**Kick-off: AC servomotor, short length, 86 mm frame**

Builders of small handling, packing and dosing machines buy our drives through dealers. They need a compact brushless AC servomotor to go with them. Plan for 1,500 a year.

**Duty**
- 2 N m continuously at 3,000 rpm, and 6 N m for 2 s, in either direction.
- Our drive runs on 230 V mains (320 V link) and gives 4.5 A continuous and 12 A peak.
- Reference mount: an aluminium plate 250 x 250 x 6 mm in air of 40 °C. Insulation to class F (155 °C). The drive must be warned before the winding reaches that limit.
- Shaft load 370 N radially at the middle of the shaft end, with 70 N axially; 20,000 h of bearing life at 3,000 rpm.
- The drive must know the rotor's angle within a turn at switch-on, before anything moves. Its input takes the usual kinds of feedback.
- IP65, with the shaft seal included.

**What it must fit**
- Flange mounting, IM B5: pilot 80 j6, 3 mm high; four M6 screws on a 100 mm circle, put in from the motor's side; flange 86 mm square at most.
- Some machines can be screwed only from their own side. They need four M6 threads on a 90 mm circle, each 10.5° from its diagonal, all the same way round.
- Plain shaft end 14 k6 x 31 mm, with its tip 34 mm in front of the mounting face and an M5 centre thread.
- Existing cables with M23 plugs, six-pole power and twelve-pole signal, 28 and 26 mm over their nuts. Both must go on side by side.

**Size and mass**
- At most 120 mm behind the mounting face, 80 mm from shaft axis to the highest point, and 3 kg.

**Service**
- A dealer's workshop must be able to replace the feedback device without disturbing the shaft bearings.

**Design reasoning**

**What 2 N m asks of an 80 mm body**

At 3,000 rpm, 2 N m is 2 x 314 = 628 W. Inside a body 80 mm across flats I can fit a stator 72 mm outside with a 42 mm bore. With a 32 mm stack, the shear at the gap is 2 / (2π x 0.021² x 0.032) = 22.6 kPa. That is high for a closed motor without a fan, so the copper must be packed tightly and its heat must reach the case easily.

A one-piece stator ring would need no joints, but a winding needle needs an empty lane in every slot. I take twelve separate teeth and wind each in the open. Six nested layers give 53 turns of 0.7 mm wire, and the last layer lies only about 0.1 mm from the film that closes the slot. No needle would pass there.

For the rotor I compare eight and ten poles on these twelve teeth. Eight give 24 cogging steps a turn and a winding factor of 0.87; ten give 60 finer steps and 0.93. I choose ten. The frequency is then 5 x 50 = 250 Hz, which 0.5 mm electrical steel can bear.

Four coils in series make a phase, and the phases meet in a star. I estimate 0.54 N m per ampere when hot, still to be measured. The back-EMF is then 0.54 x 314 / √3 = 98 V between lines, well within a 230 V drive. With friction and iron loss, 2 N m takes about 3.9 A. At an estimated 0.95 Ω a phase cold, the copper loses 3 x 3.9² x 0.95 x 1.41 = 61 W at 125 °C.

**Getting the heat out and keeping the voltage in**

The housing is shrunk on the stator with 0.1 mm of interference. Aluminium outgrows steel: at a case temperature of 100 °C the fit loses 11e-6 x 80 x 72 = 0.06 mm, so about 0.04 mm remains, or 0.02 mm in the widest bore that JS7 allows. The welded stack's own tolerance still has to be set. A 2 x 12 mm pin keys the stator as well. Resin fills the windings.

Each tooth gets two moulded end caps in PPS-GF40, which can lie on hot wire, and two liners of 0.18 mm PET film faced with aramid paper. The liners run 2.4 mm past the steel for creepage. Their flaps fold over the finished coil, so two films part neighbouring coils. Behind the coils, a moulded guide gathers 24 wire ends into a ring-shaped board, which makes the series and star connections. Joining them by hand would need sleeves and crossings in a room only 16.5 mm deep. Three thermistor beads, one on each phase, trip at 145 °C.

**A rotor between two unequal bearings**

The radial load acts 18.5 mm in front of the mounting face. The bearing centres lie 10.8 and 70 mm behind it, so the front one carries 370 x 88.5 / 59.2 = 553 N and the rear one 183 N. A 6203 with a catalogue rating of 9.56 kN lasts (9,560 / 553)³ / 0.18 = 28,700 h at the front. The 70 N of axial load and the rear spring's 50 N come to 0.22 of the radial load; with C3 clearance that doesn't shorten it. At the rear a 6201, rated 6.89 kN, lasts (6,890 / 183)³ / 0.18 = 296,000 h. The front bearing locates, so that heat doesn't move the coupling. The rear one slides against a wave washer of 50 N, since the aluminium body grows about 0.05 mm more than the shaft between them.

The C45 shaft sees 370 x 29.3 / 482 = 22 MPa of bending under the front bearing, and 370 x 15.5 / 269 = 21 MPa at the sharp shoulder of the 14 mm end. With a notch factor of 3 and the 6 N m of torque, that becomes √(64² + 3 x 33²) = 86 MPa, which C45 bears, at some 250 MPa in fatigue. The core is keyed and pressed on a 20 mm seat between two brass plates, in which balance can be corrected. Ten magnets, 3.2 mm thick, are glued to flats. At full speed each pulls outward with 0.0072 x 0.0186 x 314² = 13 N. Over its flat of 10.2 x 31.5 mm that is 0.04 MPa, and 6 N m adds 0.11 MPa of shear. A heat-resistant structural glue bears several MPa when hot; the glass band is there in case a bond fails. The running gap is 0.5 mm.

A steel retainer clamps the front bearing's outer ring. Three M3 screws draw it from the front face, where they can be tightened with the shaft and its bearing already in the flange. Their holes lead inside, so each head has a copper washer.

**Feedback in a hot rear end**

An optical encoder would resolve finer steps, but its electronics would sit in a case that I expect at 100 °C. I choose a hollow-shaft resolver: it has no electronics, gives the angle within a turn at once, and is rated for 155 °C. It sits behind the rear bearing, under its own cover. Its rotor is keyed and its stator is held by three clamps, between which it turns by more than the 72° of one pole pair for trimming.

**The body as slices**

The body is a flange, a housing, a rear shield and a cover. A die-cast body would need tools for each piece and still have every seat machined. At 1,500 a year I prefer one extruded outline in 6063-T6 for housing and shield, and bar in 6061-T6 for the ends. Spigots centre the joints, and each carries an O-ring of 1.5 mm cord squeezed to 1.2 mm. Four M4 x 80 screws run from the shield into the flange. They lie outside the O-rings, so they need no seals. The price is wall: only 1.25 mm stands between their holes and the pockets for the mounting screws, and 0.75 mm at the mouth of the housing's rear bore.

Laminations run to 768 stator sheets a motor, over a million a year, so they are stamped. Caps and guide are moulded, and films and gaskets die-cut. Shaft, plates and sleeve are turned, with the shaft's and sleeve's running seats ground.

The shaft seal runs on a hardened sleeve, which a circlip holds together with the bearing. All rubber is FKM, since nitrile has no margin at 100 °C.

**Leads and assembly**

The two M23 receptacles stand 28 mm apart on top and face the rear. The plugs need (28 + 26) / 2 = 27 mm. Under the receptacles lies the shield's web, so upright lead holes would break into the winding room. I slant them 35° to the rear. Phase and thermistor leads pass the web through separate windows and end in plugs. The earth lead has its own M4 screw on the shield.

Teeth are wound, closed on a mandrel, welded, connected and impregnated; the warm housing then goes over them. Rotor, front bearing and flange enter as one unit from the front. The shield follows with its washer, then the tie screws, connectors, resolver, cover and hot-surface sign.

**Check against the brief**

- 2 N m at 3,000 rpm: about 3.9 A against 4.5 A. To be tested.
- 6 N m for 2 s: 12 x 0.54 = 6.5 N m before saturation, so the margin is thin. The pulse heats about 0.22 kg of copper by some 14 K. To be tested.
- Class F on the reference plate: I estimate 88 W of loss, a case at 100 °C and a winding at 125 °C. To be tested. Not every part is class F yet: the connection board is FR4, as a rule good for 130 °C, and the plugs and sockets inside are rated 150 °C. They must give way to 155 °C types before release. The case is too hot to touch, and a machine that wants a cool flange needs a far better heat sink than this plate. So our manual must demand a guard wherever a hand can reach the case, and the housing carries a hot-surface sign on top, in front of the receptacles. What the guard costs in cooling is to be tested.
- Warning to the drive: missed at peak current. The beads trip at 145 °C, 10 K below the limit. At 12 A the copper warms by some 7 K a second, which leaves them only 10 / 7 = 1.4 s, and insulated beads usually lag by more; by how much is to be tested. Before release, the drive must therefore also reckon the winding's heat from its current, and warn and cut back before 155 °C. Whether its software can do this has to be worked out, and the model doesn't have it.
- Bearing life: 28,700 h by load, against 20,000 h. Whether the grease lasts as long isn't shown: its life at this temperature has to be worked out from the maker's data, and is to be tested.
- Angle at switch-on: met.
- IP65: every joint has a seal. To be tested.
- Pilot 80 j6, 3 mm high: met, with limits of +0.012 and -0.007 mm. That leaves the lathe a band of 0.019 mm and may cost some flanges, but a lower limit of -0.009 would miss the fit by 0.002 mm.
- Flange 86 mm square and M6 holes on 100 mm: met at nominal size. As 86 mm is the limit itself, the flange's sides need a tolerance with no plus, which the model doesn't have yet. A straight hexagon key meets the body's corner, so fitters need a bent or ball-ended one.
- M6 threads on 90 mm: met, but a screw may enter by no more than the flange's 10 mm, because the housing lies behind.
- Shaft end 14 k6 x 31, tip at 34 mm, M5: met. Its shoulder is flush with the pilot's face, which is not the IEC 60072 position.
- Plugs side by side: met, with 1 mm between nuts.
- Length 108 mm against 120; height 40 + 29 = 69 mm against 80. Met.
- Mass: estimated at 2.2 kg, and under 2.5 kg by a piecewise sum, against 3 kg. Met on paper.
- Feedback replaced without touching the bearings: met, though the new resolver must be trimmed to the back-EMF.

design.py (build123d, millimetres) builds the pieces and their assembly, and ends with product, the parts list, where each made piece names the folder of its shop programs. Its other words: bodies: what moves as one, the first standing still; joins: how the copies of a body hold; joints: a tree, each at 0 in the pose drawn; flexible: thin and springy; cables: drawn only; order: each copy with the way it comes from, and how far; show: about six seconds of the product at work; stands: false if it is held, hung or bolted down; mounted: what a wall, door or bench holds; set: formed after fitting; in_place: wound, tied or threaded where it sits; yearly: how many are made in a year; spec: the ratings, loads, sizes and flows of such a product; drives: what moves each axis; tolerances: datums, sizes and fits that matter, by piece. Part 1 of 2:

FILE: design.py
"""AC servomotor: 86 mm flange, 12 wound teeth, 10 poles, resolver; 2 N m at 3,000 rpm.

The motor's own frame has z along the shaft, from the mounting face to the rear, and y up.
A tooth's frame has x along the tooth, and z from the front face of its stack.
A connector's frame has z up from the top face, and y to the rear.
"""

import math

from build123d import *


# ---- Fits
K6 = 0.01  # a ground seat over its nominal size
END_BAND = (0.001, 0.012)  # the shaft end, k6 to ISO 286
PILOT_BAND = (-0.007, 0.012)  # j6 to ISO 286
SLIP = 0.02  # a bought ring that slides in its seat
REGISTER_PLAY = 0.04  # a spigot under its bore, H7/g6
PRESS = 0.06  # core and balancing plates on the shaft; the brass plates still grip when the rotor is hot
SLEEVE_PRESS = 0.04  # the seal sleeve on its journal; this fit alone drives it and seals its bore
SHRINK = 0.1  # the housing on the stator; 0.04 of it is left at rated load, and 0.03 when the thermistors trip
LEAD_IN = 0.5
EDGE = 0.3  # broken edges and seams

# ---- Flange: pilot 80 j6 and bolt circle to IEC 60072 FF100, form IM B5
FLANGE_W, FLANGE_CORNER_D, FLANGE_T = 86, 113, 10
PILOT_D, PILOT_H = 80, 3
DISH_RIM_D, DISH_FLOOR_D = 70, 67
BOLT_PCD, BOLT_HOLE_D, BOLT_CHAMFER_D = 100, 7, 8
DIAGONAL, PINWHEEL = 45, 10.5  # the tapped corner holes all lie this far round from the diagonals
TAPPED_PCD, TAPPED_M = 90, 6
FACE_PCD, FACE_ANGLE, FACE_BORE_D, MOUTH_D = 53, -90, 6, 6.6  # the tapped holes and the face holes are chamfered to MOUTH_D
FACE_SCREW_L, SEAL_WASHER = 14, (3.2, 5.5, 0.5)
M3_CLEAR, M4_CLEAR, M25_CLEAR = 3.4, 4.5, 2.9
SEAL_D, SEAL_OD, SEAL_W = 24, 31, 4
SEAL_STOP_D, SEAL_STOP_T, FLANGE_SPIGOT_L = 28, 0.8, 6.5
FLANGE_END = FLANGE_T + FLANGE_SPIGOT_L

# ---- Bearings as bore, outside, width, inner ring's shoulder, ball: 6203 locates, 6201 floats
FRONT_BEARING, REAR_BEARING = (17, 40, 12, 24.4, 6.75), (12, 32, 10, 18.4, 5.95)
FRONT_BEARING_Z = SEAL_W + SEAL_STOP_T
COLLAR_Z = FRONT_BEARING_Z + FRONT_BEARING[2]
RETAINER_OD, RETAINER_ID, RETAINER_T, RETAINER_RECESS_D, RETAINER_RECESS = 62, 35, 4.5, 40.2, 2.7
RETAINER_Z, RETAINER_GAP, RETAINER_ROOM_D = COLLAR_Z - RETAINER_RECESS, 0.3, RETAINER_OD + 1  # clear of the hub, so that it nips the narrowest ring too
HUB_END = RETAINER_Z - RETAINER_GAP
DISC_OD = 66  # insulates the retainer from the front end turns
FACE_SCREW_Z = RETAINER_Z + RETAINER_T - FACE_SCREW_L - 0.4  # the tips stay short of that disc
FACE_BORE_DEPTH = FACE_SCREW_Z + SEAL_WASHER[2]
WAVE_OD, WAVE_ID, WAVE_T, WAVE_H, WAVE_PRESS = 31.6, 26.4, 0.4, 1.6, 0.2

# ---- Body: housing and rear shield are lengths of one extruded outline
BODY_W, BODY_CORNER_D, WAIST_D = 80, 99, 91
CONE_FROM, CONE_TO, SEAM_Z, COVER_Z, LENGTH = 39, 47, 65, 103, 108
GROOVE_Y, GROOVE_W, GROOVE_DEPTH, GROOVE_R = 17.5, 6.5, 1.5, 0.5
POCKET_D, POCKET_L = 12, 27  # the heads of mounting bolts up to M6 x 30 run home in these
TIE_PCD, TIE_M, TIE_L, TIE_GRIP, TIE_BORE_D = 81, 4, 80, 5.7, 7.5
TIE_SEAT_Z = FLANGE_T - TIE_GRIP + TIE_L
DOWEL_PCD, DOWEL_D, DOWEL_L, DOWEL_SLIP_D = 82, 3, 8, 3.1
DOWEL_ANGLE = 180 + DIAGONAL + PINWHEEL
FRONT_REGISTER_D, REAR_REGISTER_D, CAVITY_D, SPIGOT_L = 70, 74, 68, 5.5
SEAT_LEAD_L = 1.8  # the cone that leads the stator into its seat
UNDERCUT_W, UNDERCUT_DEPTH = 1, 0.2  # lets the laminations' sharp corner reach its shoulder
CORD, GLAND_DEPTH, GLAND_W, GLAND_LAND = 1.5, 1.2, 2, 1  # O-rings squeezed by a fifth
RING_LEAD_L = 1.2  # the cone that squeezes an O-ring into its bore
SIGN_SIDE, SIGN_T, SIGN_Z = 25, 0.2, 37.5  # the hot-surface sign, on top of the housing

# ---- Stator
TEETH, STATOR_CLOCK = 12, 30
STATOR_OD, STATOR_BORE, STACK_Z, STACK_L, SHEET_T = 72, 42, 27, 32, 0.5
SHEETS, STACK_END = round(STACK_L / SHEET_T), STACK_Z + STACK_L
TOOTH_W, YOKE_X, SHOE_X, SHOE_W, SHOE_TIP_X, SLOT_R = 5.4, 32, 22.4, 8, 21.6, 0.5
TONGUE_AT, TONGUE_R, TONGUE_PLAY = 34.4, 0.7, 0.05
WELD_RELIEF_R, WELD_RELIEF = 2, 0.2  # keeps the laser seam between two teeth below the seat
NOTCH_X, NOTCH_D = 35.8, 2.05  # the winding machine holds the tooth by it, and one notch takes the key
STATOR_KEY_TOOTH, STATOR_KEY_D, STATOR_KEY_L = 9, 2, 12
PEG_X, PEG_D, PEG_H, PEG_PLAY = 32.75, 1.5, 2, 0.1  # in the yoke, where the tooth's flux has parted
LINER_T, LINER_SHOE_Y, FLAP_END_X, FLAP_PLAY = 0.18, 5.7, 22, 0.05  # the flap lies this far from the slot's middle
PLINTH_H = LINER_OUT = 2.4  # the liners run on over the caps' plinths: over 2.5 of creepage from wire to steel
CROWN_Y, CROWN_R = TOOTH_W / 2 + LINER_T, 0.8
CAP_H, CAP_W, CAP_WALL, CAP_INNER_W, CAP_DRAFT = 7, 12.4, 1.2, 11, 1
CAP_CORE, CAP_CORE_R, CAP_GROOVE, CAP_NOTCH = (3.8, 3, 2), 0.6, (0.5, 1), (2, 1.3)

# ---- Winding: 0.7 wire, grade 2 to IEC 60317, at its largest size over the enamel; each layer nests in the one below
WIRE_D, ENAMELLED_D, WIRE_PITCH = 0.7, 0.78, 0.8
LAYER_STEP, CROSSING_STEP = 0.69, 0.85  # from layer to layer: nested, and at the rear, where the turns cross
LAYERS = ((0, 20), (19, 1), (2, 20), (19, 1), (2, 14), (9, 1))  # first and last turn of each, in half pitches from the yoke: 53 turns
JUMP = 1.5 * WIRE_PITCH  # an end turn that moves on by more than this runs straight across
FIRST_TURN = (YOKE_X - LINER_T - WIRE_PITCH / 2, CROWN_Y + ENAMELLED_D / 2)
COIL_START, JOG_Z, JOG_L = (FIRST_TURN[0] + WIRE_PITCH / 2, -FIRST_TURN[1]), STACK_L + LINER_OUT - 0.2, 1.6  # the start steps aside into the cap's groove
COIL_FINISH = (FIRST_TURN[0] - LAYERS[-1][1] * WIRE_PITCH / 2, FIRST_TURN[1] + (len(LAYERS) - 1) * LAYER_STEP)

# ---- Lead guide, connection board and what they carry
GUIDE_OD, GUIDE_ID, GUIDE_T, GUIDE_H, GUIDE_WALL, FOOT_TAPER = 67.2, 42.8, 2, 8.8, 1, 12  # GUIDE_H: its underside over the stack
FUNNEL_D, FUNNEL_END_D = 2.4, 0.9
GUIDE_PEG_AT, GUIDE_PEG_TEETH, GUIDE_PEG_D, GUIDE_PEG_H = (30.6, 1.7), (0, 7), 2, 2.4  # the board fits on them one way only
BOARD_OD, BOARD_ID, BOARD_T, BOARD_HOLE_D, BOARD_PLAY, LEAD_OUT = 66.8, 43, 1.6, 1.1, 0.2, 1
GUIDE_Z = STACK_END + GUIDE_H
BOARD_Z = GUIDE_Z + GUIDE_T
COIL_LEAD_Z = BOARD_Z + BOARD_T + LEAD_OUT - STACK_Z
SOCKET_X, SOCKET_PITCH, SOCKET_SIZE, SOCKET_PIN, TAIL_POCKET = 24, 3, (4.4, 9.6, 9.9), 0.64, (2.4, 8.4, 1)
PLUG_SIZE, PLUG_DEPTH, PLUG_WAY_W, PLUG_GRIP = (4.4, 9.6, 7), 7, 2.5, 0.04
PHASE_WAYS = {"V": -SOCKET_PITCH, "U": 0, "W": SOCKET_PITCH}  # each phase's place in socket and plug
PTC_X, PTC_TEETH, PTC_LAYER = 23.8, (6, 10, 2), 3  # one bead each on U, W and V, where the coil is four layers deep
PTC_H = PLINTH_H + CROWN_R + ENAMELLED_D + PTC_LAYER * CROSSING_STEP
PTC_SIZE, PTC_WIRE_D = (2.2, 4, GUIDE_H - PTC_H), 0.9
PTC_SOCKET, PTC_SOCKET_TOOTH, PTC_PITCH, PTC_PLUG_OUT, PTC_SLOT = (3.5, 5, 13), 4, 1.25, 4, (1.5, 5.5)
TAPE_W, TAPE_T = 15, 0.18  # lines the rear shield round the end turns and the board's live pads

# ---- Rotor
POLES, AIR_GAP, BAND_T = 10, 0.5, 0.3
BAND_OD = STATOR_BORE - 2 * AIR_GAP
MAGNET_R, MAGNET_W, CORE_APOTHEM, CORE_BORE = BAND_OD / 2 - BAND_T, 10.2, 17, 20
MAGNET_L, MAGNET_PLAY = STACK_L - 0.5, 0.1  # shorter than the shortest stack
KEY_W, KEY_H, KEYWAY_DEPTH, KEY_PLAY = 4, 1, 1.2, 0.06
CORE_HOLE_PCD, CORE_HOLE_D, CORE_RIB_H = 27.4, 4, 0.6
PLATE_D, PLATE_T = 39, 2.5

# ---- Shaft: end 14 k6, centre thread M5 to DIN 332. Its shoulder is flush with the pilot's face, not with the mounting face as in IEC 60072
END_D, TIP_Z, SHOULDER_Z = 14, -34, -PILOT_H
CENTRE_M, CENTRE_DEPTH, CENTRE_DRILL_D, CENTRE_DRILL_DEPTH, CENTRE_MOUTH_D = 5, 12.5, 4.2, 16, 6
SLEEVE_Z, CLIP_T, CLIP_GROOVE_D, CLIP_GROOVE_W = -0.5, 1, 16.2, 1.1  # DIN 471 17 x 1
SLEEVE_BORE = FRONT_BEARING[0] + K6 - SLEEVE_PRESS
SLEEVE_NOSE_D, SLEEVE_CONE = 21.5, 25  # lead-in for the seal's lip, DIN 3760
SLEEVE_CONE_L = (SEAL_D - SLEEVE_NOSE_D) / 2 / math.tan(math.radians(SLEEVE_CONE))
COLLAR_D, REAR_COLLAR_D, CORE_SEAT_END = 23, 17.5, 62.5
TAIL_M, TAIL_RELIEF_D, TAIL_RELIEF_W, TAIL_END, TAIL_CENTRE_D = 8, 6.2, 2.5, 104.5, 2.5

# ---- Rear shield, resolver (size 15) and cover
REAR_BEARING_Z = SEAM_Z
REAR_SEAT_END = REAR_BEARING_Z + REAR_BEARING[2] + WAVE_H
REAR_HUB_D, HUB_ROOT_R, SHAFT_WAY_D, WEB_Z, FLOOR_Z = 38, 1, 24, 75.5, 83  # the hub runs into the web with its full wall
WINDOW_R, WINDOW_W, WINDOW_FROM, WINDOW_TO = 27, 12.5, 5, 62
RESOLVER_D, RESOLVER_BODY_D, RESOLVER_L, RESOLVER_BORE = 36.8, 33, 16, 9.52
RESOLVER_ROTOR_D, RESOLVER_GAP, RESOLVER_CLOCK = 20.4, 0.3, 160
RESOLVER_Z = REAR_SEAT_END + 2
RESOLVER_KEY_W, RESOLVER_KEY_L, RESOLVER_KEY_SUNK, RESOLVER_KEYWAY = 3, 10, 1.8, 1.4  # DIN 6885 A 3 x 3 x 10, in line with the core's key
RESOLVER_KEY_X, RESOLVER_KEY_Z = (RESOLVER_BORE - SLIP) / 2 - RESOLVER_KEY_SUNK, RESOLVER_Z + (RESOLVER_L - TAIL_RELIEF_W) / 2
RESOLVER_SOCKET_X, RESOLVER_SOCKET, RESOLVER_SOCKET_Z, RESOLVER_PITCH = 19.5, (4, 11, 5), 6, 1.5
CLAMP_R, CLAMP_W, CLAMP_T, CLAMP_NIP = 22.5, 8, 3, 0.25
CLAMP_ANGLES = [RESOLVER_CLOCK + turn for turn in (-70, 70, 180)]  # the resolver turns through more than a pole pair's 72 degrees between them
EARTH_R, EARTH_ANGLE, EARTH_M, EARTH_WASHER = 27, -95, 4, (4.1, 7.6, 0.9)
COVER_PCD, COVER_SCREW_L, COVER_SINK_D, COVER_WALL, COVER_POCKET_D = 86, 10, 6.8, 2.5, 62

# ---- Connectors: angled receptacles, coupling thread M23 x 1, on that size's 25 mm flange with holes on a 19.8 square
CONNECTOR_X, CONNECTOR_Z = 14, 78  # cable plugs of 28 and 26 over their nuts go on side by side
LEAD_HOLE_D, LEAD_HOLE_SLANT, LEAD_HOLE_L = 13, 35, 18  # slanted to the rear, so that the leads come out behind the web
BASE_W, BASE_R, BASE_T, BASE_SCREWS, NECK_D, NECK_H = 25, 3, 4.5, 19.8, 17, 10.5
GASKET_ID, GASKET_OD, GASKET_T, GASKET_SEAT_D, GASKET_SQUEEZED = 16.5, 22.5, 1, 23, 0.8
BARREL_D, BARREL_FROM, BARREL_BORE, ELBOW_H, ELBOW_TOP = 20, 7, 14.5, 17.5, 26.5
HEX_AF, HEX_D, HEX_FROM, HEX_TO, BAND_D, BAND_FROM = 21, 22.5, 8.5, 16.5, 20.8, 5
THREAD_D, THREAD_TO, NOSE_D, NOSE_TO, NOSE_BORE, INDEX_GROOVE = 23, 22, 20.5, 27.5, 18, (1.2, 0.6)
INSERT_D, INSERT_FROM, INSERT_TO, CONTACT_FROM, CONTACT_TO = 16, 12, 19.5, 9.5, 26
POWER_PIN_D, SIGNAL_PIN_D = 2, 1
POWER_CONTACTS = {"U": 1, "V": 2, "W": 6, "earth": 3}
POWER_WIRE_D, SIGNAL_WIRE_D, BEND_R = 1.6, 0.7, 6


def polar(r, degrees):
    return r * math.cos(math.radians(degrees)), r * math.sin(math.radians(degrees))


def ring_of(pcd, count, first):
    return [polar(pcd / 2, first + 360 * k / count) for k in range(count)]


BOLTS = ring_of(BOLT_PCD, 4, DIAGONAL)
TAPPED = ring_of(TAPPED_PCD, 4, DIAGONAL - PINWHEEL)
FACE_SCREWS = ring_of(FACE_PCD, 3, FACE_ANGLE)
TIES = ring_of(TIE_PCD, 4, DIAGONAL)
DOWEL = polar(DOWEL_PCD / 2, DOWEL_ANGLE)
COVER_SCREWS = ring_of(COVER_PCD, 4, DIAGONAL - PINWHEEL)
CLAMP_SCREWS = [polar(CLAMP_R, angle) for angle in CLAMP_ANGLES]
STATOR_KEY = polar(NOTCH_X, STATOR_CLOCK + STATOR_KEY_TOOTH * 360 / TEETH)
EARTH = polar(EARTH_R, EARTH_ANGLE)
BASE_HOLES = [(x * BASE_SCREWS / 2, y * BASE_SCREWS / 2) for x, y in ((-1, -1), (1, -1), (1, 1), (-1, 1))]
SOCKET_PINS = {phase: (SOCKET_X, y) for phase, y in PHASE_WAYS.items()}
POWER_PINS = ring_of(9, 6, 30)
SIGNAL_PINS = ring_of(10.5, 9, 90) + ring_of(4.4, 3, 30)

# Blind holes as tapped depth and drilled depth; the full thread runs past the tip of the longest screw
TIE_HOLE, COVER_HOLE, BASE_HOLE = (8, 9.1), (7.5, 9), (4.8, 5.5)
DOWEL_HOLE_DEPTH, DOWEL_SEAT_DEPTH = 5, 4.5


# ---------------------------------------------------------------- sketches that several pieces share


def half_section(points):
    """A half section from its (radius, z) corners, to be revolved about z."""
    with BuildSketch(Plane.XZ) as section:
        Polygon(*points, align=None)
    return section.sketch


def tube_section(inside, outside, z0, z1, edge=0.0):
    a, b = inside / 2, outside / 2
    if not edge:
        return half_section([(a, z0), (b, z0), (b, z1), (a, z1)])
    return half_section([(a + edge, z0), (b - edge, z0), (b, z0 + edge), (b, z1 - edge), (b - edge, z1), (a + edge, z1), (a, z1 - edge), (a, z0 + edge)])


def clipped_square(width, corner_d):
    with BuildSketch() as outline:
        Rectangle(width, width)
        Circle(corner_d / 2, mode=Mode.INTERSECT)
    return outline.sketch


def side_grooves():
    """The four grooves of the extruded outline, two in each side face."""
    with BuildSketch() as grooves:
        with GridLocations(BODY_W, 2 * GROOVE_Y, 2, 2):
            RectangleRounded(2 * GROOVE_DEPTH, GROOVE_W, GROOVE_R)
    return grooves.sketch


def spigot_profile(bore, root, tip):
    """(radius, z) from root to tip of a spigot for that bore: its O-ring gland, the land that centres it, and its lead-in."""
    r, way = (bore - REGISTER_PLAY) / 2, math.copysign(1, tip - root)
    near, far = root + way * GLAND_LAND, root + way * (GLAND_LAND + GLAND_W)
    floor = bore / 2 - GLAND_DEPTH
    return [(r, root), (r, near), (floor, near), (floor, far), (r, far), (r, tip - way * EDGE), (r - EDGE, tip)]


def blind_hole(d, depth, drill_d, drill_depth, point=140):
    """A hole from z = 0 into -z: its thread at the major diameter, then the drill's run-on and point."""
    tip = drill_depth + drill_d / 2 / math.tan(math.radians(point / 2))
    steps = [(d / 2, -depth), (drill_d / 2, -depth)] if d > drill_d else []
    with BuildPart() as hole:
        revolve(half_section([(0, 0), (d / 2, 0), *steps, (drill_d / 2, -drill_depth), (0, -tip)]), axis=Axis.Z)
    return hole.part


def facing_front(z):
    """A face at z that looks toward the shaft's end, with x and y as in the motor."""
    return lambda x, y: Location((x, y, z), (180, 0, 0))


# ---------------------------------------------------------------- the body


def flange_front_profile():
    return [(SEAL_OD / 2 + EDGE, 0), (DISH_FLOOR_D / 2, 0), (DISH_RIM_D / 2, -PILOT_H), (PILOT_D / 2 - LEAD_IN, -PILOT_H), (PILOT_D / 2, LEAD_IN - PILOT_H), (PILOT_D / 2, 0)]


def flange_bore_profile():
    seat, room = FRONT_BEARING[1] / 2, RETAINER_ROOM_D / 2
    return [(room, FLANGE_END), (room, HUB_END), (seat + LEAD_IN, HUB_END), (seat, HUB_END - LEAD_IN), (seat, FRONT_BEARING_Z), (SEAL_STOP_D / 2, FRONT_BEARING_Z), (SEAL_STOP_D / 2, SEAL_W), (SEAL_OD / 2, SEAL_W), (SEAL_OD / 2, EDGE)]


def make_flange():
    rim = [(FLANGE_CORNER_D / 2, 0), (FLANGE_CORNER_D / 2, FLANGE_T)]
    with BuildPart() as flange:
        revolve(half_section(flange_front_profile() + rim + spigot_profile(FRONT_REGISTER_D, FLANGE_T, FLANGE_END) + flange_bore_profile()), axis=Axis.Z)
        Box(FLANGE_W, FLANGE_W, 4 * FLANGE_END, mode=Mode.INTERSECT)
        chamfer([edge for face in flange.faces().filter_by(Plane.XY) for edge in face.outer_wire().edges() if edge.center().length > PILOT_D / 2 + 2], EDGE)
        front, back = facing_front(0), Plane.XY.offset(FLANGE_T)
        with Locations(*[front(*p) for p in BOLTS]):
            CounterSinkHole(BOLT_HOLE_D / 2, BOLT_CHAMFER_D / 2, FLANGE_T, 90)
        with Locations(*[front(*p) for p in TAPPED]):
            CounterSinkHole(TAPPED_M / 2, MOUTH_D / 2, FLANGE_T, 90)
        with Locations(*[front(*p) for p in FACE_SCREWS]):
            CounterBoreHole(M3_CLEAR / 2, FACE_BORE_D / 2, FACE_BORE_DEPTH, HUB_END)
            CounterSinkHole(FACE_BORE_D / 2, MOUTH_D / 2, FACE_BORE_DEPTH, 90)
        with Locations(back):
            with Locations(*TIES):
                add(blind_hole(TIE_M, TIE_HOLE[0], 3.3, TIE_HOLE[1], 180), mode=Mode.SUBTRACT)
            with Locations(DOWEL):
                add(blind_hole(DOWEL_SLIP_D, 0, DOWEL_SLIP_D, DOWEL_HOLE_DEPTH), mode=Mode.SUBTRACT)
    return flange.part


def housing_outer_profile():
    return [(WAIST_D / 2, FLANGE_T), (WAIST_D / 2, CONE_FROM), (BODY_CORNER_D / 2, CONE_TO), (BODY_CORNER_D / 2, SEAM_Z)]


def housing_bore_profile():
    """From the rear: the shield's register, the stator's lead-in, seat and shoulder, and the flange's register."""
    rear, seat, front, step = REAR_REGISTER_D / 2, (STATOR_OD - SHRINK) / 2, FRONT_REGISTER_D / 2, STACK_END + EDGE
    return [(rear + LEAD_IN, SEAM_Z), (rear, SEAM_Z - RING_LEAD_L), (rear, step), (seat, step - SEAT_LEAD_L), (seat, STACK_Z), (front, STACK_Z), (front, FLANGE_T + RING_LEAD_L), (front + LEAD_IN, FLANGE_T)]


def make_housing():
    with BuildPart() as housing:
        extrude(Plane.XY.offset(FLANGE_T) * clipped_square(BODY_W, BODY_CORNER_D), amount=SEAM_Z - FLANGE_T)
        chamfer(housing.edges().group_by(Axis.Z)[-1], EDGE)
        outer = housing_outer_profile()[:3]
        revolve(half_section([*outer, (BODY_W, CONE_TO), (BODY_W, FLANGE_T)]), axis=Axis.Z, mode=Mode.SUBTRACT)
        revolve(half_section([(0, SEAM_Z), *housing_bore_profile(), (0, FLANGE_T)]), axis=Axis.Z, mode=Mode.SUBTRACT)
        revolve(tube_section(FRONT_REGISTER_D, STATOR_OD + 2 * UNDERCUT_DEPTH, STACK_Z, STACK_Z + UNDERCUT_W), axis=Axis.Z, mode=Mode.SUBTRACT)
        extrude(side_grooves(), amount=SEAM_Z, mode=Mode.SUBTRACT)
        with Locations(*TIES):
            Hole(M4_CLEAR / 2)
        with Locations(*[facing_front(FLANGE_T)(*p) for p in BOLTS]):
            Hole(POCKET_D / 2, POCKET_L)
        with Locations(facing_front(FLANGE_T)(*DOWEL), Pos(*DOWEL, SEAM_Z)):
            add(blind_hole(DOWEL_D, DOWEL_SEAT_DEPTH, DOWEL_D - 0.2, DOWEL_SEAT_DEPTH + 0.6), mode=Mode.SUBTRACT)
        with Locations(Pos(*STATOR_KEY, SEAM_Z)):  # the housing's half of the stator's keyway; it lies inside the register
            add(blind_hole(NOTCH_D, 0, NOTCH_D, SEAM_Z - STACK_END + STATOR_KEY_L), mode=Mode.SUBTRACT)
    return housing.part


def shield_bearing_profile():
    seat = REAR_BEARING[1] / 2  # H7: the outer ring slides, and the seat widens as it warms
    return [(seat + LEAD_IN, REAR_BEARING_Z), (seat, REAR_BEARING_Z + LEAD_IN), (seat, REAR_SEAT_END), (SHAFT_WAY_D / 2, REAR_SEAT_END)]


def shield_rear_profile():
    seat, wall = (RESOLVER_D + SLIP) / 2, CAVITY_D / 2
    return [(wall + LEAD_IN, COVER_Z), (wall, COVER_Z - RING_LEAD_L), (wall, FLOOR_Z), (seat + EDGE, FLOOR_Z), (seat, FLOOR_Z - EDGE), (seat, RESOLVER_Z), (SHAFT_WAY_D / 2, RESOLVER_Z)]


def shield_mouth_profile():
    wall, tip = CAVITY_D / 2, SEAM_Z - SPIGOT_L
    return [(wall + EDGE, tip), (wall, tip + EDGE), (wall, SEAM_Z)]


def make_rear_shield():
    tip = SEAM_Z - SPIGOT_L
    with BuildPart() as shield:
        extrude(Plane.XY.offset(SEAM_Z) * clipped_square(BODY_W, BODY_CORNER_D), amount=COVER_Z - SEAM_Z)
        chamfer(shield.edges().group_by(Axis.Z)[0], EDGE)
        extrude(side_grooves(), amount=COVER_Z, mode=Mode.SUBTRACT)
        revolve(half_section([*spigot_profile(REAR_REGISTER_D, SEAM_Z, tip), *shield_mouth_profile()]), axis=Axis.Z)
        revolve(half_section([(0, REAR_BEARING_Z), *shield_bearing_profile(), *shield_rear_profile()[::-1], (0, COVER_Z)]), axis=Axis.Z, mode=Mode.SUBTRACT)
        with BuildSketch(Plane.XZ) as room:  # for end turns and board
            with Locations((REAR_HUB_D / 2, tip)):
                Rectangle((CAVITY_D - REAR_HUB_D) / 2, WEB_Z - tip, align=Align.MIN)
            fillet(room.vertices().group_by(Axis.Y)[-1].sort_by(Axis.X)[0], HUB_ROOT_R)
        revolve(axis=Axis.Z, mode=Mode.SUBTRACT)
        with BuildSketch(Plane.XY.offset(WEB_Z)):  # one window for the power leads, one for the signal leads
            for start in (WINDOW_FROM, 180 - WINDOW_TO):
                SlotArc(Edge.make_circle(WINDOW_R, start_angle=start, end_angle=start + WINDOW_TO - WINDOW_FROM), WINDOW_W)
        extrude(amount=FLOOR_Z - WEB_Z, mode=Mode.SUBTRACT)
        with Locations(Plane.XY.offset(FLOOR_Z)):
            with Locations(*CLAMP_SCREWS):
                Hole(3 / 2, FLOOR_Z - WEB_Z)
            with Locations(EARTH):
                Hole(EARTH_M / 2, FLOOR_Z - WEB_Z)
        with Locations(Plane.XY.offset(COVER_Z)):
            with Locations(*TIES):
                CounterBoreHole(M4_CLEAR / 2, TIE_BORE_D / 2, COVER_Z - TIE_SEAT_Z)
            with Locations(*COVER_SCREWS):
                add(blind_hole(3, COVER_HOLE[0], 2.5, COVER_HOLE[1]), mode=Mode.SUBTRACT)
        with Locations(facing_front(SEAM_Z)(*DOWEL)):
            add(blind_hole(DOWEL_SLIP_D, 0, DOWEL_SLIP_D, DOWEL_HOLE_DEPTH), mode=Mode.SUBTRACT)
        with Locations(*[Location((x, BODY_W / 2, CONNECTOR_Z), (-90, 0, 0)) for x in (-CONNECTOR_X, CONNECTOR_X)]):
            with Locations(Rot(-LEAD_HOLE_SLANT, 0, 0)):
                Cylinder(LEAD_HOLE_D / 2, 2 * LEAD_HOLE_L, mode=Mode.SUBTRACT)
            with Locations(*BASE_HOLES):
                add(blind_hole(2.5, BASE_HOLE[0], 2.05, BASE_HOLE[1], 180), mode=Mode.SUBTRACT)
    return shield.part


def make_rear_cover():
    tip = COVER_Z - SPIGOT_L
    with BuildPart() as cover:
        extrude(Plane.XY.offset(COVER_Z) * clipped_square(BODY_W, BODY_CORNER_D), amount=LENGTH - COVER_Z)
        chamfer(cover.edges().group_by(Axis.Z)[-1], EDGE)
        revolve(half_section([*spigot_profile(CAVITY_D, COVER_Z, tip), (0, tip), (0, COVER_Z)]), axis=Axis.Z)
        with BuildSketch(Plane.XY.offset(tip)):
            Circle(COVER_POCKET_D / 2)
        extrude(amount=LENGTH - COVER_WALL - tip, mode=Mode.SUBTRACT)
        with Locations(Plane.XY.offset(LENGTH)), Locations(*COVER_SCREWS):
            CounterSinkHole(M3_CLEAR / 2, COVER_SINK_D / 2, counter_sink_angle=90)
    return cover.part


def retainer_recess_profile():
    r = RETAINER_RECESS_D / 2
    return [(r + EDGE, 0), (r, EDGE), (r, RETAINER_RECESS)]


def make_bearing_retainer():
    with BuildPart() as retainer:
        with BuildSketch():
            Circle(RETAINER_OD / 2)
            Circle(RETAINER_ID / 2, mode=Mode.SUBTRACT)
            with Locations(*FACE_SCREWS):
                Circle(3 / 2, mode=Mode.SUBTRACT)
        extrude(amount=RETAINER_T)
        revolve(half_section([(0, 0), *retainer_recess_profile(), (0, RETAINER_RECESS)]), axis=Axis.Z, mode=Mode.SUBTRACT)
    return retainer.part


def make_insulating_disc():
    with BuildPart() as disc:
        revolve(tube_section(RETAINER_ID, DISC_OD, 0, LINER_T), axis=Axis.Z)
    return disc.part


def make_resolver_clamp():
    nose = CLAMP_R - RESOLVER_BODY_D / 2 - 0.3
    with BuildPart() as clamp:
        with BuildSketch() as flat:
            Rectangle(nose, CLAMP_W, align=(Align.MAX, Align.CENTER))
            fillet(flat.vertices().group_by(Axis.X)[0], 1)
            Circle(CLAMP_W / 2)
            Circle(M3_CLEAR / 2, mode=Mode.SUBTRACT)
        extrude(amount=CLAMP_T)
    return clamp.part


def make_connector_gasket():
    with BuildPart() as gasket:
        revolve(tube_section(GASKET_ID, GASKET_OD, 0, GASKET_T), axis=Axis.Z)
    return gasket.part


# ---------------------------------------------------------------- the stator


def make_stator_lamination():
    half = 180 / TEETH
    joint_y = YOKE_X * math.tan(math.radians(half))
    side = [(STATOR_BORE / 2 - 2, SHOE_W / 2), (SHOE_TIP_X, SHOE_W / 2), (SHOE_X, TOOTH_W / 2), (YOKE_X, TOOTH_W / 2), (YOKE_X, joint_y), polar(STATOR_OD, half)]
    with BuildPart() as lamination:
        with BuildSketch() as flat:
            Polygon(*[(x, -y) for x, y in side], *side[::-1], align=None)
            fillet([v for v in flat.vertices() if abs(v.X - YOKE_X) < 0.01 and abs(v.Y) < TOOTH_W], SLOT_R)
            Circle(STATOR_OD / 2, mode=Mode.INTERSECT)
            Circle(STATOR_BORE / 2, mode=Mode.SUBTRACT)
            with Locations(polar(TONGUE_AT, half)):
                Circle(TONGUE_R)
            with Locations(polar(TONGUE_AT, -half)):
                Circle(TONGUE_R + TONGUE_PLAY, mode=Mode.SUBTRACT)
            with Locations(*[polar(STATOR_OD / 2 + WELD_RELIEF_R - WELD_RELIEF, angle) for angle in (-half, half)]):
                Circle(WELD_RELIEF_R, mode=Mode.SUBTRACT)
            with Locations((NOTCH_X, 0)):
                Circle(NOTCH_D / 2, mode=Mode.SUBTRACT)
            with Locations((PEG_X, 0)):
                Circle(PEG_D / 2, mode=Mode.SUBTRACT)
        extrude(amount=SHEET_T)
    return lamination.part


def cap_cheek(x0, x1, width, corner):
    """An upright cheek of the tooth cap between x0 and x1, drafted all round, with its upper corners rounded."""
    with BuildPart() as cheek:
        with BuildSketch(Plane.XY.offset(PLINTH_H)), Locations(((x0 + x1) / 2, 0)):
            Rectangle(x1 - x0, width)
        extrude(amount=CAP_H - PLINTH_H, taper=CAP_DRAFT)
        fillet(cheek.edges().group_by(Axis.Z)[-1].filter_by(Axis.X), corner)
    return cheek.part


def foot_section(tip_z, width, height):
    """Seen along the tooth: a foot of the lead guide, or the notch that it drops into, widening from its tip."""
    top = width / 2 + height * math.tan(math.radians(FOOT_TAPER))
    with BuildSketch(Plane.YZ) as section:
        Polygon((-width / 2, tip_z), (width / 2, tip_z), (top, tip_z + height), (-top, tip_z + height), align=None)
    return section.sketch


def make_tooth_cap():
    inner, outer = SHOE_X + LINER_T, YOKE_X - LINER_T
    with BuildPart() as cap:
        with BuildSketch(Plane.YZ.offset(inner - CAP_WALL / 2)), Locations((0, PLINTH_H)):  # the crown that the wire turns over
            SlotOverall(2 * CROWN_Y, 2 * CROWN_R)
            Rectangle(2 * CROWN_Y, CROWN_R, align=(Align.CENTER, Align.MAX), mode=Mode.SUBTRACT)
        extrude(amount=outer - inner + CAP_WALL)
        add(cap_cheek(inner - CAP_WALL, inner, CAP_INNER_W, 3))
        add(cap_cheek(outer, outer + CAP_WALL, CAP_W, 1.5))
        with BuildSketch(Plane.XY.offset(PLINTH_H)), Locations((outer, -CROWN_Y)):  # the coil's start lies in this groove, under the later turns
            Rectangle(2 * CAP_GROOVE[0], CAP_GROOVE[1], align=(Align.CENTER, Align.MAX))
        extrude(amount=CAP_H, taper=-CAP_DRAFT / 2, mode=Mode.SUBTRACT)
        extrude(Pos(X=outer) * foot_section(CAP_H - CAP_NOTCH[1], *CAP_NOTCH), amount=CAP_WALL, mode=Mode.SUBTRACT)
        with BuildSketch() as plinth:  # carries the slot's outline on under the liners
            for x0, x1, width in ((inner - CAP_WALL, SHOE_X, CAP_INNER_W), (SHOE_X, YOKE_X, TOOTH_W), (YOKE_X, outer + CAP_WALL, CAP_W)):
                with Locations(((x0 + x1) / 2, 0)):
                    Rectangle(x1 - x0, width)
            fillet([v for v in plinth.vertices() if math.isclose(abs(v.Y), TOOTH_W / 2)], SLOT_R)
            with Locations((PEG_X, 0)):
                Circle(PEG_D / 2 + PEG_PLAY)
        extrude(amount=PLINTH_H)
        with BuildSketch(), Locations(((SHOE_X + YOKE_X) / 2, 0)), GridLocations(CAP_CORE[0] + CAP_WALL, 0, 2, 1):  # cored from below, with a rib between
            RectangleRounded(*CAP_CORE[:2], CAP_CORE_R)
        extrude(amount=CAP_CORE[2], taper=2 * CAP_DRAFT, mode=Mode.SUBTRACT)
        with BuildSketch(), Locations((PEG_X, 0)):
            Circle((PEG_D - PEG_PLAY) / 2)
        extrude(amount=-PEG_H, taper=2 * CAP_DRAFT)
    return cap.part


def liner_corners(inset):
    """Round the half slot from the shoe to the tooth, the yoke and back along the slot's middle, inset from the liner's outer face."""
    slant = math.radians(180 / TEETH)
    shoe, flank, yoke = SHOE_X + inset, TOOTH_W / 2 + inset, YOKE_X - inset
    end = FLAP_END_X + inset * math.sin(slant)
    return [(shoe, LINER_SHOE_Y), (shoe, flank), (yoke, flank), *[(x, x * math.tan(slant) - (FLAP_PLAY + inset) / math.cos(slant)) for x in (yoke, end)]]


def folded_film(outside, inside):
    """A liner's section, from the corners of its two faces."""
    with BuildSketch(Plane.XY.offset(-LINER_OUT)) as section:
        Polygon(*outside, *inside[::-1], align=None)
        for corners, radius in ((inside, SLOT_R - LINER_T), (outside, SLOT_R)):
            fillet([section.vertices().sort_by_distance(corner)[0] for corner in corners[1:-1]], radius)
    return section.sketch


def make_slot_liner():
    """Its flap is folded over the coil and stuck down before the wire is cut: it holds the last turn, shuts the slot and parts the phases."""
    with BuildPart() as liner:
        extrude(folded_film(liner_corners(0), liner_corners(LINER_T)), amount=STACK_L + 2 * LINER_OUT, dir=(0, 0, 1))
    return liner.part


def wire_at(place, layer, side):
    """Where a wire lies in the slot on that side of the tooth."""
    return Vector(FIRST_TURN[0] - place * WIRE_PITCH / 2, side * (FIRST_TURN[1] + layer * LAYER_STEP))


def end_turns():
    """Each end turn in order, as the two places that it joins, their corners' radii and its height. The wire moves on by a pitch at the rear."""
    turns = [(place, layer) for layer, (first, last) in enumerate(LAYERS) for place in range(first, last + (1 if last > first else -1), 2 if last > first else -2)]
    crown, ends = PLINTH_H + CROWN_R + ENAMELLED_D / 2, []
    for (place, layer), following in zip(turns, [*turns[1:], None]):
        climbs = following and following[1] > layer and abs(following[0] - place) == 1  # up a cheek, onto the next layer
        back = wire_at(2 * place - following[0], layer + 1, 1) if climbs else wire_at(place, layer, 1)
        ends.append((wire_at(place, layer, -1), back, -crown - min(layer * CROSSING_STEP, ENAMELLED_D + (layer - 1) * LAYER_STEP)))  # at the front only the second layer crosses the one below
        if following:
            ends.append((back, wire_at(*following, -1), STACK_L + crown + following[1] * CROSSING_STEP))
    return [(a, b, *(abs(p.Y) - CROWN_Y + CROWN_R for p in (a, b)), top) for a, b, top in ends]


def wire_corner(start, way_in, way_out, radius, shift):
    """A quarter turn; one that also moves on along the tooth by shift is two arcs."""
    end = start + (way_in + way_out) * radius + shift
    if shift.length < 0.01:
        return TangentArc(start, end, tangent=way_in)
    reach = math.sqrt(2 * radius**2 + shift.length**2 / 2) - radius
    first = TangentArc(start, (start + end + (way_in - way_out) * reach) / 2, tangent=way_in)
    return TangentArc(first @ 1, end, tangent=first % 1)


def coil_path():
    """The wire from lead to lead: out of the cap's groove, then along the tooth and over a cap's crown by turns."""
    up = Vector(0, 0, 1)
    here, groove = wire_at(0, 0, -1) + up * JOG_Z, Vector(*COIL_START, JOG_Z + JOG_L)
    with BuildLine() as path:
        Line((*COIL_START, COIL_LEAD_Z), groove)
        jog = TangentArc(groove, (groove + here) / 2, tangent=-up)
        TangentArc(jog @ 1, here, tangent=jog % 1)
        for a, b, ra, rb, top in end_turns():
            shift = Vector((b.X - a.X) / 2 if abs(b.X - a.X) < JUMP else 0, 0)
            across, out = (b - a - shift * 2).normalized(), up * math.copysign(1, top)
            side = Line(here, a + up * top - out * ra)
            crown = Line(wire_corner(side @ 1, out, across, ra, shift) @ 1, b + up * top - across * rb - shift)
            here = wire_corner(crown @ 1, across, -out, rb, shift) @ 1
        Line(here, (*COIL_FINISH, COIL_LEAD_Z))
    return path.wire()


def make_coil():
    """One enamelled wire in six layers, with both ends standing up through the lead guide into the board."""
    with BuildPart() as coil:
        with BuildSketch(Plane.XY.offset(COIL_LEAD_Z)), Locations(COIL_START):
            Circle(ENAMELLED_D / 2)
        sweep(path=coil_path())
    return coil.part


def on_teeth(*teeth):
    return Locations(*[Rot(0, 0, 360 * k / TEETH) for k in teeth])


def make_lead_guide():
    """Its funnels gather the coils' ends into the board's holes. It stands on both cheeks of every cap, and its feet centre and clock it."""
    drop = GUIDE_H - CAP_H
    with BuildPart() as foot:
        extrude(Pos(X=YOKE_X - LINER_T / 2) * foot_section(-drop - CAP_NOTCH[1], CAP_NOTCH[0] - PEG_PLAY, drop + CAP_NOTCH[1]), amount=CAP_WALL)
    with BuildPart() as peg:
        top = GUIDE_PEG_D / 2 - GUIDE_PEG_H * math.tan(math.radians(CAP_DRAFT))
        revolve(half_section([(0, 0), (GUIDE_PEG_D / 2, 0), (top, GUIDE_PEG_H - EDGE), (top - EDGE, GUIDE_PEG_H), (0, GUIDE_PEG_H)]), axis=Axis.Z)
    with BuildPart() as guide:
        revolve(tube_section(GUIDE_ID, GUIDE_OD, 0, GUIDE_T), axis=Axis.Z)
        revolve(tube_section(GUIDE_ID, GUIDE_ID + 2 * GUIDE_WALL, -drop, 0), axis=Axis.Z)
        with PolarLocations(0, TEETH):
            add(foot.part)
            with Locations(COIL_START, COIL_FINISH):
                Cone(FUNNEL_D / 2, FUNNEL_END_D / 2, GUIDE_T, align=(Align.CENTER, Align.CENTER, Align.MIN), mode=Mode.SUBTRACT)
        with on_teeth(*GUIDE_PEG_TEETH), Locations((*GUIDE_PEG_AT, GUIDE_T)):
            add(peg.part)
        with BuildSketch(Plane.XY.offset(GUIDE_T)), Locations((SOCKET_X, 0)):  # room for the phase socket's tails, closed below
            SlotOverall(TAIL_POCKET[1], TAIL_POCKET[0], rotation=90)
        extrude(amount=-TAIL_POCKET[2], taper=2 * CAP_DRAFT, mode=Mode.SUBTRACT)
        with BuildSketch(), on_teeth(PTC_SOCKET_TOOTH), Locations((PTC_X, 0)):  # the thermistors' leads rise through it
            SlotOverall(PTC_SLOT[1], PTC_SLOT[0], rotation=90)
        extrude(amount=GUIDE_T, mode=Mode.SUBTRACT)
    return guide.part


def board_outline():
    """The ring, with the notch that places the thermistor socket and the holes for the guide's pegs."""
    with BuildSketch() as outline:
        Circle(BOARD_OD / 2)
        Circle(BOARD_ID / 2, mode=Mode.SUBTRACT)
        with on_teeth(PTC_SOCKET_TOOTH), Locations((PTC_X + PTC_SOCKET[0] / 2 + BOARD_PLAY, 0)):
            RectangleRounded(2 * PTC_SOCKET[0], PTC_SOCKET[1] + 2 * BOARD_PLAY, LEAD_IN, align=(Align.MAX, Align.CENTER), mode=Mode.SUBTRACT)
        with on_teeth(*GUIDE_PEG_TEETH), Locations(GUIDE_PEG_AT):
            Circle((GUIDE_PEG_D + PEG_PLAY) / 2, mode=Mode.SUBTRACT)
    return outline.sketch


def make_connection_board():
    with BuildPart() as board:
        with BuildSketch():
            add(board_outline())
            with PolarLocations(0, TEETH), Locations(COIL_START, COIL_FINISH):
                Circle(BOARD_HOLE_D / 2, mode=Mode.SUBTRACT)
            with Locations(*SOCKET_PINS.values()):
                Circle(BOARD_HOLE_D / 2, mode=Mode.SUBTRACT)
        extrude(amount=BOARD_T)
    return board.part


# ---------------------------------------------------------------- the rotor


def shaft_steps():
    """The shaft from tip to tail as (diameter, from z, to z)."""
    tip, plate, rotor_end = TIP_Z, STACK_Z - PLATE_T, RESOLVER_Z + RESOLVER_L
    return [(END_D + K6, tip, SHOULDER_Z), (FRONT_BEARING[0] + K6, SHOULDER_Z, COLLAR_Z), (COLLAR_D, COLLAR_Z, plate), (CORE_BORE + PRESS, plate, CORE_SEAT_END),
            (REAR_COLLAR_D, CORE_SEAT_END, REAR_BEARING_Z), (REAR_BEARING[0] + K6, REAR_BEARING_Z, RESOLVER_Z), (RESOLVER_BORE - SLIP, RESOLVER_Z, rotor_end - TAIL_RELIEF_W), (TAIL_M, rotor_end - TAIL_RELIEF_W, TAIL_END)]


def shaft_profile():
    """(radius, z) from tip to tail; each step has a lead-in at the end that its parts go on from."""
    points = []
    for d, z0, z1 in shaft_steps():
        r = d / 2
        if z0 < COLLAR_Z:
            points += [(r - LEAD_IN, z0), (r, z0 + LEAD_IN), (r, z1)]
        elif d == COLLAR_D:
            points += [(r, z0), (r, z1)]
        else:
            points += [(r, z0), (r, z1 - LEAD_IN), (r - LEAD_IN, z1)]
    return points


def make_shaft():
    tip, rotor_end = TIP_Z, RESOLVER_Z + RESOLVER_L
    with BuildPart() as shaft:
        revolve(half_section([(0, tip), *shaft_profile(), (0, TAIL_END)]), axis=Axis.Z)
        revolve(tube_section(CLIP_GROOVE_D, COLLAR_D, SLEEVE_Z - CLIP_GROOVE_W, SLEEVE_Z), axis=Axis.Z, mode=Mode.SUBTRACT)
        revolve(tube_section(TAIL_RELIEF_D, COLLAR_D, rotor_end - TAIL_RELIEF_W, rotor_end), axis=Axis.Z, mode=Mode.SUBTRACT)
        with BuildSketch(Plane.YZ.offset(CORE_BORE / 2 - KEYWAY_DEPTH)):  # for the core's key, open to the rear
            SlotCenterPoint((0, (STACK_Z + REAR_BEARING_Z) / 2), (0, STACK_Z), KEY_W)
        extrude(amount=2 * KEYWAY_DEPTH, mode=Mode.SUBTRACT)
        with BuildSketch(Plane.YZ.offset(RESOLVER_KEY_X)), Locations((0, RESOLVER_KEY_Z)):  # for the resolver's key, P9
            SlotOverall(RESOLVER_KEY_L, RESOLVER_KEY_W - SLIP, rotation=90)
        extrude(amount=RESOLVER_KEY_W, mode=Mode.SUBTRACT)
        with Locations(facing_front(tip)(0, 0)):
            add(blind_hole(CENTRE_M, CENTRE_DEPTH, CENTRE_DRILL_D, CENTRE_DRILL_DEPTH), mode=Mode.SUBTRACT)
            CounterSinkHole(CENTRE_M / 2, CENTRE_MOUTH_D / 2, 1, 60)
        with Locations((0, 0, TAIL_END)):  # the tailstock's centre
            Cone(0, TAIL_CENTRE_D / 2, TAIL_CENTRE_D * math.cos(math.radians(30)), align=(Align.CENTER, Align.CENTER, Align.MAX), mode=Mode.SUBTRACT)
    return shaft.part


def make_seal_sleeve():
    """The hardened track of the seal's lip, with the cone that spreads the lip; it also spaces the bearing from the circlip."""
    bore, track, width = SLEEVE_BORE / 2, SEAL_D / 2, FRONT_BEARING_Z - SLEEVE_Z
    with BuildPart() as sleeve:
        revolve(half_section([(bore + EDGE, 0), (SLEEVE_NOSE_D / 2, 0), (track, SLEEVE_CONE_L), (track, width - EDGE), (track - EDGE, width), (bore + EDGE, width), (bore, width - EDGE), (bore, EDGE)]), axis=Axis.Z)
    return sleeve.part


def make_rotor_lamination():
    with BuildPart() as lamination:
        with BuildSketch() as flat:
            Circle(math.hypot(CORE_APOTHEM + CORE_RIB_H, MAGNET_W / 2))
            with PolarLocations(CORE_APOTHEM, POLES):  # a flat for each magnet, between ribs that place it
                Rectangle(MAGNET_W, MAGNET_W + MAGNET_PLAY, align=(Align.MIN, Align.CENTER), mode=Mode.SUBTRACT)
            with PolarLocations(CORE_HOLE_PCD / 2, POLES):
                Circle(CORE_HOLE_D / 2, mode=Mode.SUBTRACT)
            Circle(CORE_BORE / 2, mode=Mode.SUBTRACT)
            with Locations((CORE_BORE / 2 - KEY_H, 0)):  # the key, which also brings the sheets' ribs in line
                Rectangle(2 * KEY_H, KEY_W - KEY_PLAY, align=(Align.MIN, Align.CENTER))
            fillet([v for v in flat.vertices() if math.isclose(v.X, CORE_BORE / 2 - KEY_H)], EDGE)
        extrude(amount=SHEET_T)
    return lamination.part


def make_balancing_plate():
    with BuildPart() as plate:
        revolve(tube_section(CORE_BORE, PLATE_D, 0, PLATE_T, EDGE), axis=Axis.Z)
    return plate.part


# ---------------------------------------------------------------- bought parts


def make_magnet():
    with BuildPart() as magnet:
        with BuildSketch():
            with Locations((CORE_APOTHEM, 0)):
                Rectangle(MAGNET_W, MAGNET_W, align=(Align.MIN, Align.CENTER))
            Circle(MAGNET_R, mode=Mode.INTERSECT)
        extrude(amount=MAGNET_L)
    return magnet.part


def make_magnet_band():
    with BuildPart() as band:
        revolve(tube_section(2 * MAGNET_R, BAND_OD, 0, MAGNET_L), axis=Axis.Z)
    return band.part


def make_inner_ring(bore, outside, width, shoulder, ball):
    with BuildPart() as ring:
        revolve(tube_section(bore, shoulder, 0, width), axis=Axis.Z)
        chamfer(ring.edges().filter_by(GeomType.CIRCLE).group_by(SortBy.RADIUS)[0], EDGE)
        with Locations((0, 0, width / 2)):
            Torus((bore + outside) / 4, ball / 2 + SLIP, mode=Mode.SUBTRACT)
    return ring.part


def make_outer_ring(bore, outside, width, shoulder, ball):
    """The outer ring with both seals, which lie a little below its faces."""
    land = bore + outside - shoulder
    with BuildPart() as ring:
        revolve(tube_section(land, outside, 0, width), axis=Axis.Z)
        chamfer(ring.edges().filter_by(GeomType.CIRCLE).group_by(SortBy.RADIUS)[-1], EDGE)
        for z in (0.2, width - 1.2):
            revolve(tube_section(shoulder + 0.5, land, z, z + 1), axis=Axis.Z)
        with Locations((0, 0, width / 2)):
            Torus((bore + outside) / 4, ball / 2)
    return ring.part


def make_shaft_seal():
    """Air side at z = 0; the lip is drawn as it sits on the sleeve."""
    r, outer, w = SEAL_D / 2, SEAL_OD / 2, SEAL_W
    with BuildPart() as seal:
        revolve(half_section([(r + 0.2, 0), (outer - 0.2, 0), (outer, 0.2), (outer, w - 0.4), (outer - 0.3, w), (outer - 1, w), (outer - 1, 1.2), (r + 1.2, 1.2),
                              (r + 1.2, w - 0.4), (r + 0.5, w - 0.4), (r, w - 0.9), (r + 0.6, 1.2), (r + 0.2, 0.9)]), axis=Axis.Z)
    return seal.part


def make_circlip():
    """DIN 471 17 x 1, sprung into its groove."""
    inner, back, lug, lug_w, gap, eye = CLIP_GROOVE_D / 2, 2.3, 3.8, 3.4, 3.3, 1.7
    across = (gap + lug_w) / 2
    with BuildPart() as ring:
        with BuildSketch() as flat:
            with Locations((0, 0.2 * back)):
                Circle(inner + 0.8 * back)
            with Locations((-across, -0.6 * inner), (across, -0.6 * inner)):
                Rectangle(lug_w, inner + lug, align=(Align.CENTER, Align.MAX))
            Circle(inner + lug, mode=Mode.INTERSECT)
            Circle(inner, mode=Mode.SUBTRACT)
            Rectangle(gap, inner + 2 * lug, align=(Align.CENTER, Align.MAX), mode=Mode.SUBTRACT)
            fillet(flat.vertices(), 0.15 * back)
            down = math.sqrt((inner + lug - eye) ** 2 - across**2)
            with Locations((-across, -down), (across, -down)):
                Circle(eye / 2, mode=Mode.SUBTRACT)
        extrude(amount=CLIP_T)
    return ring.part

def make_wave_washer():
    rise = (WAVE_H + WAVE_PRESS - WAVE_T) / 2
    edges = [Edge.make_spline([(*polar(d / 2, a), rise + polar(rise, 3 * a)[0]) for a in range(0, 360, 10)], periodic=True) for d in (WAVE_ID, WAVE_OD)]
    with BuildPart() as washer:
        extrude(Face.make_surface_from_curves(*edges), amount=WAVE_T, dir=(0, 0, 1))
    return washer.part


def make_o_ring(register):
    with BuildPart() as ring:
        Torus((register - CORD) / 2, CORD / 2)
    return ring.part


def make_cap_screw(m, length, head_d, key):
    """ISO 4762."""
    with BuildPart() as screw:
        revolve(half_section([(0, -length), (0.38 * m, -length), (m / 2, 0.12 * m - length), (m / 2, 0), (head_d / 2, 0), (head_d / 2, 0.9 * m), (0.45 * head_d, m), (0, m)]), axis=Axis.Z)
        with BuildSketch(Plane.XY.offset(m)):
            RegularPolygon(key / 2, 6, major_radius=False)
        extrude(amount=-0.55 * m, mode=Mode.SUBTRACT)
    return screw.part


def make_pan_screw(m, length, head_d, head_h):
    """ISO 7045."""
    with BuildPart() as screw:
        revolve(half_section([(0, -length), (0.38 * m, -length), (m / 2, 0.12 * m - length), (m / 2, 0), (head_d / 2, 0), (head_d / 2, head_h), (0, head_h)]), axis=Axis.Z)
        fillet(screw.edges().group_by(Axis.Z)[-1], 0.55 * head_h)
        with BuildSketch(Plane.XY.offset(head_h)):
            Rectangle(0.9 * m, 0.22 * m)
            Rectangle(0.22 * m, 0.9 * m)
        extrude(amount=-0.55 * head_h, mode=Mode.SUBTRACT)
    return screw.part


def make_cover_screw():
    """ISO 10642 M3."""
    with BuildPart() as screw:
        revolve(half_section([(0, -COVER_SCREW_L), (1.2, -COVER_SCREW_L), (1.5, 0.3 - COVER_SCREW_L), (1.5, -1.86), (3.36, 0), (0, 0)]), axis=Axis.Z)
        with BuildSketch():
            RegularPolygon(1, 6, major_radius=False)
        extrude(amount=-1.3, mode=Mode.SUBTRACT)
    return screw.part


def make_tail_nut():
    """M8, with its nylon insert."""
    r, flat, high = TAIL_M / 2, 6.5, 6.8
    with BuildPart() as nut:
        with BuildSketch():
            RegularPolygon(flat, 6, major_radius=False)
        extrude(amount=high)
        revolve(half_section([(r, 0), (flat, 0), (7.6, 0.8), (7.6, high - 0.8), (flat, high), (r, high)]), axis=Axis.Z, mode=Mode.INTERSECT)
        revolve(half_section([(r, high), (6.1, high), (6.1, 8.3), (5.2, 9.2), (r, 9.2)]), axis=Axis.Z)
    return nut.part


def make_seal_washer():
    bore, outside, thickness = SEAL_WASHER
    with BuildPart() as washer:
        revolve(tube_section(bore, outside, 0, thickness), axis=Axis.Z)
    return washer.part


def make_earth_washer():
    """DIN 127 B, pressed flat."""
    bore, outside, thickness = EARTH_WASHER
    with BuildPart() as washer:
        revolve(tube_section(bore, outside, 0, thickness), axis=Axis.Z, revolution_arc=350)
    return washer.part


def make_insulating_tape():
    with BuildPart() as tape:
        revolve(tube_section(CAVITY_D - SLIP - 2 * TAPE_T, CAVITY_D - SLIP, 0, TAPE_W), axis=Axis.Z)
    return tape.part


def make_hot_surface_sign():
    """A printed triangle, ISO 7010 W017."""
    with BuildPart() as sign:
        with BuildSketch() as flat:
            Polygon(*ring_of(2 * SIGN_SIDE / math.sqrt(3), 3, 90), align=None)
            fillet(flat.vertices(), 1.5)
        extrude(amount=SIGN_T)
    return sign.part


def make_dowel(d, length, chamfer_l):
    """ISO 2338, m6."""
    r = (d + K6) / 2
    with BuildPart() as dowel:
        revolve(half_section([(0, 0), (r - chamfer_l, 0), (r, chamfer_l), (r, length - chamfer_l), (r - chamfer_l, length), (0, length)]), axis=Axis.Z)
    return dowel.part


def make_resolver_key():
    """DIN 6885 A."""
    with BuildPart() as key:
        with BuildSketch():
            SlotOverall(RESOLVER_KEY_L, RESOLVER_KEY_W)
        extrude(amount=RESOLVER_KEY_W)
        chamfer(key.edges().group_by(Axis.Z)[0] + key.edges().group_by(Axis.Z)[-1], 0.2)
    return key.part


LUG_T, LUG_BARREL_D, LUG_BARREL_FROM, LUG_BARREL_L = 0.8, 3.3, 7, 5  # DIN 46234, M4, 1 mm2


def make_earth_lug():
    with BuildPart() as lug:
        with BuildSketch():
            Circle(4)
            Rectangle(LUG_BARREL_FROM + 0.6, 2.8, align=(Align.MIN, Align.CENTER))
            Circle(2.15, mode=Mode.SUBTRACT)
        extrude(amount=LUG_T)
        with BuildSketch(Plane.YZ.offset(LUG_BARREL_FROM)), Locations((0, LUG_BARREL_D / 2)):
            Circle(LUG_BARREL_D / 2 - 0.02)
            Circle(LUG_BARREL_D / 2 - LUG_T, mode=Mode.SUBTRACT)
        extrude(amount=LUG_BARREL_L)
    return lug.part


def make_resolver_stator():
    bore, collar = RESOLVER_ROTOR_D / 2 + RESOLVER_GAP, FLOOR_Z - RESOLVER_Z + CLAMP_NIP
    body, seat = RESOLVER_BODY_D / 2, RESOLVER_D / 2
    with BuildPart() as stator:
        revolve(half_section([(bore, 0), (seat - EDGE, 0), (seat, EDGE), (seat, collar), (body, collar), (body, RESOLVER_L - LEAD_IN), (body - LEAD_IN, RESOLVER_L), (bore, RESOLVER_L)]), axis=Axis.Z)
        with BuildSketch(Plane.XY.offset(RESOLVER_SOCKET_Z)), Locations((RESOLVER_SOCKET_X + RESOLVER_SOCKET[0] / 2, 0)):  # its six-way socket
            Rectangle(RESOLVER_SOCKET[0] + 3, RESOLVER_SOCKET[1], align=(Align.MAX, Align.CENTER))
        extrude(amount=RESOLVER_SOCKET[2])
        with Locations((RESOLVER_SOCKET_X, 0, RESOLVER_SOCKET_Z + 1)):
            add(make_resolver_plug(less=PLUG_GRIP), mode=Mode.SUBTRACT)
    return stator.part


def make_resolver_plug(less=0.0):
    with BuildPart() as plug:
        with BuildSketch():
            Rectangle(RESOLVER_SOCKET[0] - 1.6 - less, RESOLVER_SOCKET[1] - 1.6 - less)
            Rectangle(RESOLVER_SOCKET[0] / 2 - 0.4, RESOLVER_PITCH, align=(Align.MIN, Align.CENTER))  # its key
        extrude(amount=RESOLVER_SOCKET[2] + 2)
    return plug.part


def make_resolver_rotor():
    with BuildPart() as rotor:
        revolve(tube_section(RESOLVER_BORE, RESOLVER_ROTOR_D, 0, RESOLVER_L, 0.2), axis=Axis.Z)
        with BuildSketch():  # its keyway marks its electrical zero
            Rectangle(RESOLVER_BORE / 2 + RESOLVER_KEYWAY, RESOLVER_KEY_W + SLIP, align=(Align.MIN, Align.CENTER))
        extrude(amount=RESOLVER_L, mode=Mode.SUBTRACT)
    return rotor.part


def make_phase_plug(less=0.0):
    with BuildPart() as plug:
        Box(*PLUG_SIZE, align=(Align.CENTER, Align.CENTER, Align.MIN))
        with BuildSketch() as ways:
            with GridLocations(0, SOCKET_PITCH, 1, 3):
                Rectangle(PLUG_WAY_W - less, PLUG_WAY_W - less)
            chamfer(ways.vertices().group_by(Axis.Y)[0], 0.7)  # the keyed way
        extrude(amount=-PLUG_DEPTH)
    return plug.part


def make_phase_socket():
    with BuildPart() as socket:
        Box(*SOCKET_SIZE, align=(Align.CENTER, Align.CENTER, Align.MIN))
        with Locations((0, 0, SOCKET_SIZE[2])):
            add(make_phase_plug(less=PLUG_GRIP), mode=Mode.SUBTRACT)
        with BuildSketch(), GridLocations(0, SOCKET_PITCH, 1, 3):
            Circle(SOCKET_PIN / 2)
        extrude(amount=-BOARD_T - 0.6)  # the tails are clipped after soldering
    return socket.part


def make_thermistor():
    """One PTC bead of the three in its two sleeves, held on an end turn by the lead guide."""
    with BuildPart() as ptc:
        Box(*PTC_SIZE, align=(Align.CENTER, Align.CENTER, Align.MIN))
        fillet(ptc.edges().filter_by(Axis.Y), EDGE)
    return ptc.part
